Hi, I'd like us to do a pair of long-reach bent-nose pliers for mechanics and fitters. They keep telling me they can see a hose clip or a split pin deep inside a machine but can't get hold of it, or their own hand blocks the view once they do. It's for gripping and pulling only: no cutting, no prying, no live electrical work. Plan on 20,000 a year.

The tool has to reach 150 mm in through a slot 30 mm wide, and at that depth the tips must still open 10 mm. The tips should stand at least 15 mm off the line of the tool, and the closed pair should be no more than 7 mm across at the very end. Nothing may stick out at the joint to snag wiring. Keep it under 310 mm long and 350 g.

It's worked with one hand, both opening and closing. Closed, the handles should be no more than 70 mm across. The tips should open 20 mm before the handles get wider than 100 mm. Squeezed in the middle of the handles, it should give at least 1.2 times the hand's force at the very tips, and a wet or greasy part shouldn't slide out. Reckon on 200 N squeezes all day and a rare 400 N one, which mustn't break it or put the tips out of line. It lives in oil and grease, gets held with bare hands or gloves, and may lie in a drawer for months without rusting.

The designer's answer:

**Where the pivot goes**

Reach and force pull against each other. One answer keeps the pivot outside the machine and sends long jaws through the slot. At the limits, that is a 150 mm jaw in a 310 mm tool. Even a hand at the very end of the handles then has an arm of 160 mm, for a ratio of 160/150 = 1.07. The brief asks for 1.2, so the pivot has to go in through the slot too.

Very short jaws fail the other way. With the handles 100 mm across, each half has turned about 7.2 degrees. A 60 mm jaw would then open 2 × 60 × sin 7.2° = 15 mm, short of 20. I put the tips 93 mm ahead of the pivot and the crown of the handle's bow 147 mm behind it. The ratio is 147/93 = 1.6 there, and 128/93 = 1.4 at the middle of the grip's length.

**Shanks that work inside a slot**

Handles that bow out straight from the joint would jam in the slot. Instead, a straight shank leaves each side of the head at 3 degrees and kicks outward only where the hand begins. The grips start 168 mm behind the tips. At 150 mm depth the closed shanks are 22 mm across, and each half can turn 3.8 degrees before touching a 30 mm slot. That opens the tips 2 × 93 × sin 3.8° = 12 mm.

The shank is 7.5 mm wide and 9 mm high. A 10 by 12 mm bar would be stiffer, but on both handles it would add more than 100 g and break the mass limit.

Straight handles carried on to the hand would be only about 35 mm across, with 14 mm between them. So each handle kinks out 33.5 degrees, then bows back through 60 degrees on a 70 mm radius. Closed, the grips are 63 mm across and leave about 43 mm inside the bows. A finger laid there opens the tool. A spring would also open it, but between the shanks it would have under 10 mm of room, inside the bows it would be in the finger's way, and it would add to the squeeze.

**Getting the tips off the line**

A 20 degree bend would need a 44 mm leg to gain 15 mm. Beyond 45 degrees the tips point more sideways than forward. At 38 degrees, a 29 mm leg stands 29 × sin 38° = 17.9 mm off the line. The bend has an 18 mm middle radius, and the jaw tapers to 2.9 by 3.4 mm at its end.

Cross teeth run 52 mm back from the tip, through the bend, at 1.4 mm pitch. They lie square to the nose, so they resist a pull along it. The two jaws are half a pitch apart, so crests enter gaps. The gaps deepen by 0.004 mm for each millimetre from the tip, and the plain faces behind stay 0.25 mm apart, so the tips meet first.

**A thin joint with flush faces**

Two full-thickness bars stacked on a pin would double the head and need a joggle in each jaw. A box joint, with one half passed through the other, must be closed hot round its mate and divides the head into three thin layers. I use a half lap: each half has a 17 mm disc, half the head thick, nested in a 17.5 mm pocket of the other. The head is 21 mm wide and 10 mm thick.

A 30 degree notch between heel and shoulder sets the full opening. A screw and nut would need locking and would stand proud. A shoulder rivet, countersunk at both ends, finishes flush. The upper half turns on its 7.47 mm journal in a 7.5 mm bore. The 5.5 mm tail is spun over in the lower half.

**What a hard squeeze does**

400 N at 147 mm gives about 635 N at the tips and 1,035 N on the rivet. Its tail sees 1,035/23.8 = 43.5 MPa of shear. The offset tips also rock the halves against each other, which pulls along the rivet with roughly 1 kN.

The weak place is where the shoulder meets the disc: about 9.3 mm across and 5 mm thick, so 72 mm³ of section modulus. 400 N × 142 mm / 72 mm³ = 790 MPa, before any corner effect. The jaw's root is 10.3 mm across and sees about 630 MPa, plus twist from the offset tips. The front of the shank sees about 860 MPa, but has no sharp corner to raise it.

That calls for a hardened alloy steel: 42CrMo4 at 48 HRC, which yields at about 1,400 MPa. The jaw's root is rounded to R2 and the other corners round the disc to R1.6.

**Forged halves, milled joints**

Each half rises 18 mm out of plane, so cutting it from plate would waste most of the plate and leave the bend across the rolled grain. At 40,000 halves a year, drop forging pays. It asks for 5 degrees of draft on the handles, a parting line at their widest section and a slightly crowned jaw flank.

With straight tips, the two halves could share one forging. Bent, one tip points to its disc's side and the other to its pocket's. Forging straight and bending afterwards would save a die, but any scatter in the bend would spoil the meshing of the teeth. I forge the bend in and accept two sets of dies.

Disc, pocket, head flats, jaw face and teeth are milled. The R1.6 corners suit a 3 mm cutter. After hardening, the lap faces are ground to leave 0.015 mm between the discs. The halves are to be blackened (the model still has them brushed all over), the head is ground bright, and the steel is oiled.

**Rivet and grips**

The rivet is cold headed from 23MnB4 wire and its journal is ground. Its tail head is, to within 0.03 mm, no wider than the journal, so the setting force runs down through the journal onto the lower disc and does not clamp the upper half.

The grips are soft TPE, about 1.5 mm thick, moulded over the handles. Dipping would avoid a parting line, but moulding controls the wall and leaves a clean front end. Nothing is bought in finished; bar, wire and TPE are the stock.

**Order of assembly**

1. Lay down the lower half, oil the disc, and lower the upper half onto it, half open.
2. Put the rivet in from above and spin its tail into the lower countersink.
3. Work the joint free, set the tips in line and linish the head as one.
4. Degrease and prime the handles, then mould on both grips. Coming last, they stay clear of the grinding.

**Check against the brief**

- Reach 150 mm through a 30 mm slot, opening 10 mm there: met, 12 mm.
- Tips 15 mm off the line: met, 17.9 mm.
- Closed tips up to 7 mm across at the end: met, 5.8 mm.
- Nothing proud at the joint: met, the rivet is flush on both faces.
- Length under 310 mm and mass under 350 g: met, 275 mm and about 300 g. The thicker head must add less than 50 g, to be weighed.
- One-handed use: met, with a finger inside the bow to open it, where there is 43 mm of room. How well the smooth grips hold in gloves and in bare, oily hands is to be tested.
- Handles up to 70 mm across closed: met, 63 mm.
- 20 mm opening within 100 mm of handle: met, 23 mm.
- Tip force 1.2 times the squeeze: met on thick work, 1.4 at mid-grip by the lever arms; missed on thin work, and to be tested. There I estimate that the jaws flex shut behind the tips from about 80 N, which takes load off the very tips, and that the handles touch at about 290 N, beyond which the gain is lost. That is the price of a slim nose and slim shanks. Before release, the jaws must be relieved more behind the tips, and the handles must kink out sooner behind the slot, so that both stay clear up to 400 N. The two have to be worked out together, as freer jaws let the handles close further; thin parts will sit on fewer teeth.
- Greasy parts not sliding out: to be tested, once the jaws are relieved, with thin parts too.
- 200 N all day: missed by estimate, and to be tested. I estimate a local peak of about 1,230 MPa, below yield, but at one spot in the lower half's jaw root it is above the fatigue limit of about 865 MPa. A jaw could crack in daily use, so before release the discs must be made thicker and their corners rounder until that peak is down by 45%, to about 680 MPa (0.55 × 1,230). That is a fifth below the limit, as both figures are estimates, and it makes the head thicker and heavier. The model doesn't have this change yet, nor the further relieved jaws and the earlier kink in the handles.
- A rare 400 N: to be tested. The corners round the disc will yield locally. Larger radii would help, so this test waits for the stronger joint.
- Oil, and months in a drawer: to be tested. The bright head has only its oil film against rust, and the TPE's life in oil needs proving.

One more weak spot: the open tips can rock by an estimated 0.2 mm each way on the joint's play. Before release, it must be checked that the teeth still mesh from there; if they don't, the lap faces must be ground for less play.

design.py (build123d, millimetres) builds the pieces and their assembly, and ends with product, the parts list, where each made piece names the folder of its shop programs. Its other words: bodies: what moves as one, the first standing still; joins: how the copies of a body hold; joints: a tree, each at 0 in the pose drawn; holds_by: the pair that keeps a setting, or hand, or load; stops: copies that meet at the end of a range; order: each copy with the way it comes from, and how far; show: about six seconds of the product at work; stands: false if it is held, hung or bolted down; set: formed after fitting; in_place: wound, tied or threaded where it sits; yearly: how many are made in a year; spec: the ratings, loads, sizes and flows of such a product; turn: leaves its place by turning.

FILE: design.py
from functools import cache
from math import cos, radians, sin, tan

from build123d import *


# A half has its pivot at the origin, its jaw on -Y, its handle on +Y and its disc on top.
# Head and lap joint
HEAD_W, HEAD_T = 21, 10
HEAD_FRONT, HEAD_BACK = -20, 10.2  # the square part, out of which nose and neck blend
FLAT_FRONT, FLAT_BACK = -48, 18  # the head's ground flats run out between these
EDGE_BREAK = 0.3
CORNER_CUT = 1.5  # the outer corners of heel and shoulder, on the pocket's side
DISC_D, POCKET_D = 17, 17.5
LAP_PLAY = 0.015  # between the two discs
OPENING = 30  # each shoulder crosses its notch and meets the other half's heel
CORNER_R = 1.6  # the cutter rounds the corners round the disc
ROOT_R = 2  # where the jaw's face pulls on the disc, against cracks in the quench and in use
SHOULDER_GAP = 2.6
JAW_GAP = 0.25  # hairline between the plain faces when the tips meet

# Nose
BEND_X, BEND_R, BEND = -70, 18, 38
TIP_L = 29
NOSE_ROWS = [  # distance from the tip, height at the teeth, width, height at the bevel, bevel, crown of the flank
    (0, 3.4, 2.9, 2.2, 0.3, 0.1),
    (11, 5.5, 5.3, 3.4, 0.3, 0.2),
    (23, 7.2, 7.2, 4.8, 0.4, 0.3),
    (29, 7.8, 7.9, 6, 0.7, 0.3),
    (35, 8.2, 8.5, 7.2, 1.2, 0.3),
    (49, 9.1, 9.6, 8.7, 1.5, 0.3),
    (64, 10.1, 10.4, 10, 0.7, 0.3),
    (79, 10.6, 10.9, 10.6, 0.3, 0.3),
]
TOOTH_PITCH, TOOTH_ANGLE, TOOTH_COUNT = 1.4, 120, 38
TOOTH_SLOPE = tan(radians(TOOTH_ANGLE / 2))
CREST = 0.15  # the crests stand past the middle, in the gaps of the other jaw
TOOTH_SINK = 0.004  # the gaps deepen so much per mm from the tip, so that the tips meet first

# Shank and handle
SHANK_START, SHANK_ANGLE, SHANK_L = (9, 5), 3, 93
KINK_R, KINK = 16, 33.5
BOW_R, BOW = 70, 60
NECK_ROWS = [  # distance along the shank, inner side, outer side, height, fullness of the outer corners
    (0, 5.2, 6.8, 12, 0.85),
    (3, 5.2, 6.4, 11.5, 0.75),
    (6, 4.6, 4.9, 10.1, 0.55),
    (9, 3.9, 3.9, 9.2, 0.4),
]
NECK_L = 12
HANDLE_H = 9
SHANK_W, END_W = 7.5, 5.5  # the steel runs on to the end of the grip
STEEL_FULL = (0.85, 0.4)  # fullness of the inner and outer corners; 1 is nearly square
FORGE_DRAFT = 5

# Grip
GRIP_START, GRIP_WALL, GRIP_LIP_R = 65.5, 1.5, 1
GRIP_FULL, GRIP_DRAFT = (0.55, 0.25), 2

# Rivet
SINK_D, RIVET_HEAD_D = 9.5, 9.4  # the head fills its 90 degree countersink to a hairline
PIVOT_D, SEAT_D = 7.5, 5.5  # the upper half turns on the rivet's journal, the lower is riveted against its shoulder
TAIL_SINK_D = PIVOT_D  # no wider than the journal, which bears the force of setting
PIVOT_PLAY = 0.03

MIDDLE_Z = HANDLE_H / 2 + GRIP_WALL


def polar(radius, angle):
    return Vector(radius * cos(radians(angle)), radius * sin(radians(angle)))


@cache
def nose_path(up):
    """The middle line of the nose, from its tip. up: 1 bends it to the disc's side, -1 to the pocket's."""
    tip = Vector(BEND_X, 0) + polar(TIP_L, 180 - up * BEND)
    with BuildLine(Plane.XZ) as path:
        FilletPolyline((tip.X, tip.Y), (BEND_X, 0), (HEAD_FRONT, 0), radius=BEND_R)
    return path.wire()


def nose_plane(up, distance):
    """Square to the nose, with x across the jaw."""
    place = min(distance / nose_path(up).length, 1)
    return Plane(nose_path(up) @ place, x_dir=(0, 1, 0), z_dir=nose_path(up) % place)


def nose_section(height, width, outer_height, bevel, crown):
    """A trapezium with bevelled outer corners and a crowned flank."""
    flank = crown - width
    upper = [(CREST, height / 2), (flank + bevel, outer_height / 2), (flank, outer_height / 2 - bevel)]
    lower = [(x, -y) for x, y in upper]
    with BuildSketch() as section:
        with BuildLine():
            Polyline(*lower[::-1], *upper)
            ThreePointArc(upper[-1], (-width, 0), lower[-1])
        make_face()
    return section.face()


def nose_lofts(up, faces):
    """Tip, bend and straight part, through a face at each row."""
    sections = [nose_plane(up, row[0]) * face for row, face in zip(NOSE_ROWS, faces)]
    lofts = []
    for rows in (sections[:3], sections[2:5], sections[4:]):
        with BuildPart() as part:
            loft(rows)
        lofts.append(part.part)
    return lofts


def tooth_gaps(up):
    """Distance from the tip and depth of each gap. The two jaws are half a pitch apart."""
    places = [(i + (0.5 if up > 0 else 0)) * TOOTH_PITCH for i in range(TOOTH_COUNT)]
    return [(s, TOOTH_PITCH / 4 / TOOTH_SLOPE + TOOTH_SINK * s) for s in places]


def plain_from(up):
    """The x of the last gap, where the plain face begins."""
    return nose_plane(up, tooth_gaps(up)[-1][0]).origin.X


@cache
def handle_path():
    """Straight shank, kink and bow."""
    with BuildLine() as path:
        shank = PolarLine(SHANK_START, SHANK_L - KINK_R * tan(radians(KINK / 2)), SHANK_ANGLE)
        kink = JernArc(shank @ 1, shank % 1, KINK_R, KINK)
        bow = JernArc(kink @ 1, kink % 1, BOW_R, -BOW)
    return [edge.edge() for edge in (shank, kink, bow)]


def handle_plane(edge, place):
    """Square to the handle, with x outward and y up."""
    return Plane(edge @ place, x_dir=Vector(0, 0, 1).cross(edge % place), z_dir=edge % place)


def bar_section(inner, outer, height, fullness, draft):
    """Four corner curves, which lean in from the parting line by the draft."""
    lean = height / 2 * tan(radians(draft))
    with BuildSketch() as section:
        with BuildLine():
            for side, corner, full in zip((-inner, outer), (lean - inner, outer - lean), fullness):
                for top in (height / 2, -height / 2):
                    Bezier((side, 0), (side + (corner - side) * full, top * full), (corner, top), (corner * full, top), (0, top))
        make_face()
    return section.face()


def handle(start, wall=0, fullness=STEEL_FULL, draft=FORGE_DRAFT):
    """The handle from that distance along the shank to its round end; with a wall, the grip's outside."""
    shank, kink, bow = handle_path()

    def section(edge, place, width):
        return handle_plane(edge, place) * bar_section(width / 2 + wall, width / 2 + wall, HANDLE_H + 2 * wall, fullness, draft)

    with BuildPart() as part:
        extrude(section(shank, start / shank.length, SHANK_W), shank.length - start, shank % 0)
        revolve(section(kink, 0, SHANK_W), Axis(kink.arc_center, (0, 0, 1)), KINK)
        loft([section(bow, i / 4, SHANK_W + (END_W - SHANK_W) * (i / 4) ** 2) for i in range(5)])
        end = split(section(bow, 1, END_W), Plane.XY, mode=Mode.PRIVATE)
        revolve(end.faces(), Axis(bow @ 1, handle_plane(bow, 1).x_dir), 180)
    return part.part


@cache
def neck():
    """The forged swell of the shoulder, running down into the shank."""
    shank = handle_path()[0]
    rows = [*NECK_ROWS, (NECK_L, SHANK_W / 2, SHANK_W / 2, HANDLE_H, STEEL_FULL[1])]
    with BuildPart() as part:
        loft([handle_plane(shank, s / shank.length) * bar_section(inner, outer, height, (STEEL_FULL[0], full), FORGE_DRAFT)
              for s, inner, outer, height, full in rows])
    return part.part


HEEL_CORNER = polar(HEAD_W / 2 / cos(radians(OPENING / 2)), 270 - OPENING / 2)


def head_outline(with_disc):
    """Jaw heel and shoulder, joined by the disc or parted by the pocket."""
    with BuildSketch() as outline:
        Polygon((0, 0), (HEAD_FRONT, 0), (HEAD_FRONT, -HEAD_W / 2), HEEL_CORNER, align=None)
        Polygon((0, 0), (HEAD_BACK, 0), (HEAD_BACK, HEAD_W / 2), -HEEL_CORNER, align=None)
        Rectangle(-HEAD_FRONT, JAW_GAP / 2, align=Align.MAX, mode=Mode.SUBTRACT)
        Rectangle(HEAD_BACK, SHOULDER_GAP / 2, align=Align.MIN, mode=Mode.SUBTRACT)
        radius = (DISC_D if with_disc else POCKET_D) / 2
        with Locations(Rot(Z=45)):
            Circle(radius, mode=Mode.ADD if with_disc else Mode.SUBTRACT)
        root, *corners = outline.vertices().filter_by(lambda v: abs(Vector(v).length - radius) < 0.01).sort_by(Axis.X)
        fillet(corners, CORNER_R)
        fillet(outline.vertices().sort_by_distance(root)[0], ROOT_R)
    return outline.sketch


def half(up, bore, sink):
    nose = nose_lofts(up, [nose_section(*row[1:]) for row in NOSE_ROWS])
    with BuildPart() as part:
        # nose and neck, with the plain faces of jaw and shoulder and room for the joint
        add([*nose, neck()])
        with BuildSketch():
            with Locations((plain_from(up), -JAW_GAP / 2)):
                Rectangle(-plain_from(up), SHOULDER_GAP, align=Align.MIN)
            Rectangle(FLAT_BACK, SHOULDER_GAP, align=(Align.MIN, Align.CENTER))
            Rectangle(HEAD_BACK, 2 * HEAD_W, align=(Align.MIN, Align.CENTER))
        extrude(amount=HEAD_T, both=True, mode=Mode.SUBTRACT)

        # lap joint: the disc above, the pocket below
        with BuildSketch(Plane.XY.offset(LAP_PLAY / 2)):
            add(head_outline(with_disc=True))
        extrude(amount=(HEAD_T - LAP_PLAY) / 2)
        with BuildSketch(Plane.XY.offset(LAP_PLAY / 2)):
            add(head_outline(with_disc=False))
        extrude(amount=-(HEAD_T + LAP_PLAY) / 2)
        with Locations((0, 0, HEAD_T / 2)):
            CounterSinkHole(bore / 2, sink / 2, HEAD_T, counter_sink_angle=90)

        # the cut corners of heel and shoulder
        for side in (1, -1):
            with BuildSketch(Plane(side * HEEL_CORNER + (0, 0, CORNER_CUT - HEAD_T / 2), z_dir=polar(side, -45) + (0, 0, -1))):
                Circle(3 * CORNER_CUT)
            extrude(amount=CORNER_CUT, mode=Mode.SUBTRACT)

        # the head's four flats and their broken edges
        with BuildSketch(Plane.YZ.offset(FLAT_FRONT)) as around:
            Rectangle(2 * HEAD_W, 2 * HEAD_T)
            Rectangle(HEAD_W, HEAD_T, mode=Mode.SUBTRACT)
            chamfer(around.face().inner_wires()[0].vertices(), EDGE_BREAK)
        extrude(amount=FLAT_BACK - FLAT_FRONT, mode=Mode.SUBTRACT)

        # cross teeth, square to the nose all through the bend
        for distance, depth in tooth_gaps(up):
            at = nose_plane(up, distance)
            with BuildSketch(Plane(at.origin, x_dir=at.x_dir, z_dir=at.y_dir)):
                Polygon((-depth, 0), (1 - depth, -TOOTH_SLOPE), (1 - depth, TOOTH_SLOPE), align=None)
        extrude(amount=HEAD_T, both=True, mode=Mode.SUBTRACT)

        add(handle(NECK_L))
    return part.part


def make_upper_half():
    return half(1, PIVOT_D, SINK_D)


def make_lower_half():
    return half(-1, SEAT_D, TAIL_SINK_D)


def grip_outside():
    with BuildPart() as part:
        add(handle(GRIP_START, GRIP_WALL, GRIP_FULL, GRIP_DRAFT))
        fillet(part.faces().sort_by(Axis.X)[0].edges(), GRIP_LIP_R)
    return part.part


def make_grip():
    with BuildPart() as grip:
        add(grip_outside())
        add(handle(NECK_L), mode=Mode.SUBTRACT)
    return grip.part


def rivet_head():
    """Radius and height round the made head and down the shoulder to the lower half's disc."""
    r, top = (PIVOT_D - PIVOT_PLAY) / 2, HEAD_T / 2
    cone_z = top - SINK_D / 2 + LAP_PLAY / 2
    return [(0, top), (RIVET_HEAD_D / 2, top), (RIVET_HEAD_D / 2, cone_z + RIVET_HEAD_D / 2), (r, cone_z + r), (r, -LAP_PLAY / 2)]


def make_rivet():
    with BuildPart() as rivet:
        with BuildSketch(Plane.XZ):
            tail = [(SEAT_D / 2, -LAP_PLAY / 2), (SEAT_D / 2, (TAIL_SINK_D - SEAT_D - HEAD_T) / 2), (TAIL_SINK_D / 2, -HEAD_T / 2), (0, -HEAD_T / 2)]
            Polygon(*rivet_head(), *tail, align=None)  # the tail is spun into its countersink
        revolve(axis=Axis.Z)
    return rivet.part


if __name__ == "__main__":
    upper = Location((0, 0, MIDDLE_Z))
    lower = Location((0, 0, MIDDLE_Z), (180, 0, 0))
    grip = make_grip()
    assembly = Compound(children=[
        lower * make_lower_half(),  # Lower half-1
        upper * make_upper_half(),  # Upper half-1
        upper * make_rivet(),  # Rivet-1
        lower * grip,  # Grip-1
        upper * grip,  # Grip-2
    ])

PIVOT = {"at": [0, 0, MIDDLE_Z], "axis": [0, 0, 1]}
STEEL = "alloy steel 42CrMo4"
product = {
    "name": "Long-reach bent-nose pliers, 275 mm",
    "yearly": 20000,
    "pieces": {
        "Lower half": {"folder": "lower_half", "material": STEEL, "finish": "brushed steel"},
        "Upper half": {"folder": "upper_half", "material": STEEL, "finish": "brushed steel"},
        "Rivet": {"folder": "rivet", "material": "bolt steel 23MnB4", "finish": "brushed steel", "set": True},
        "Grip": {"folder": "grip", "material": "TPE", "finish": "#407474 plastic"},
    },
    "bodies": {"lower": ["Lower half-1", "Grip-1", "Rivet-1"], "upper": ["Upper half-1", "Grip-2"]},
    "joins": [["Grip-1", "Lower half-1", "overmould"], ["Grip-2", "Upper half-1", "overmould"], ["Rivet-1", "Lower half-1", "stake"]],
    "joints": [{"name": "open", "type": "hinge", "on": "lower", "moves": "upper", **PIVOT, "range": [0, OPENING], "holds_by": "hand"}],
    "stops": [{"joint": "open", "at": at, "between": ["Upper half-1", "Lower half-1"]} for at in (0, OPENING)],
    "order": [
        {"put": ["Lower half-1"]},
        {"put": ["Upper half-1"], "turn": {**PIVOT, "angle": OPENING / 2}, "from": [0, 0, 1], "travel": 30},
        {"put": ["Rivet-1"], "from": [0, 0, 1], "travel": 15},
        # The riveted pair is worked free, set and linished as one; then each grip is formed from the melt on its handle
        {"put": ["Grip-1"], "in_place": "poured"},
        {"put": ["Grip-2"], "in_place": "poured"},
    ],
    "spec": {"size": [275, None, None], "grams": 300, "loads": [{"joint": "open", "newtons": 400}]},  # a hand's full squeeze
    "stands": False,  # held in the hand at work; put down, it lies on its head and grips
    "show": [
        {"move": {"open": OPENING}, "seconds": 1.8},
        {"move": {"open": 0}, "seconds": 1.6},
        {"move": {"open": OPENING / 2}, "seconds": 1.3},
        {"move": {"open": 0}, "seconds": 1.3},
    ],
}
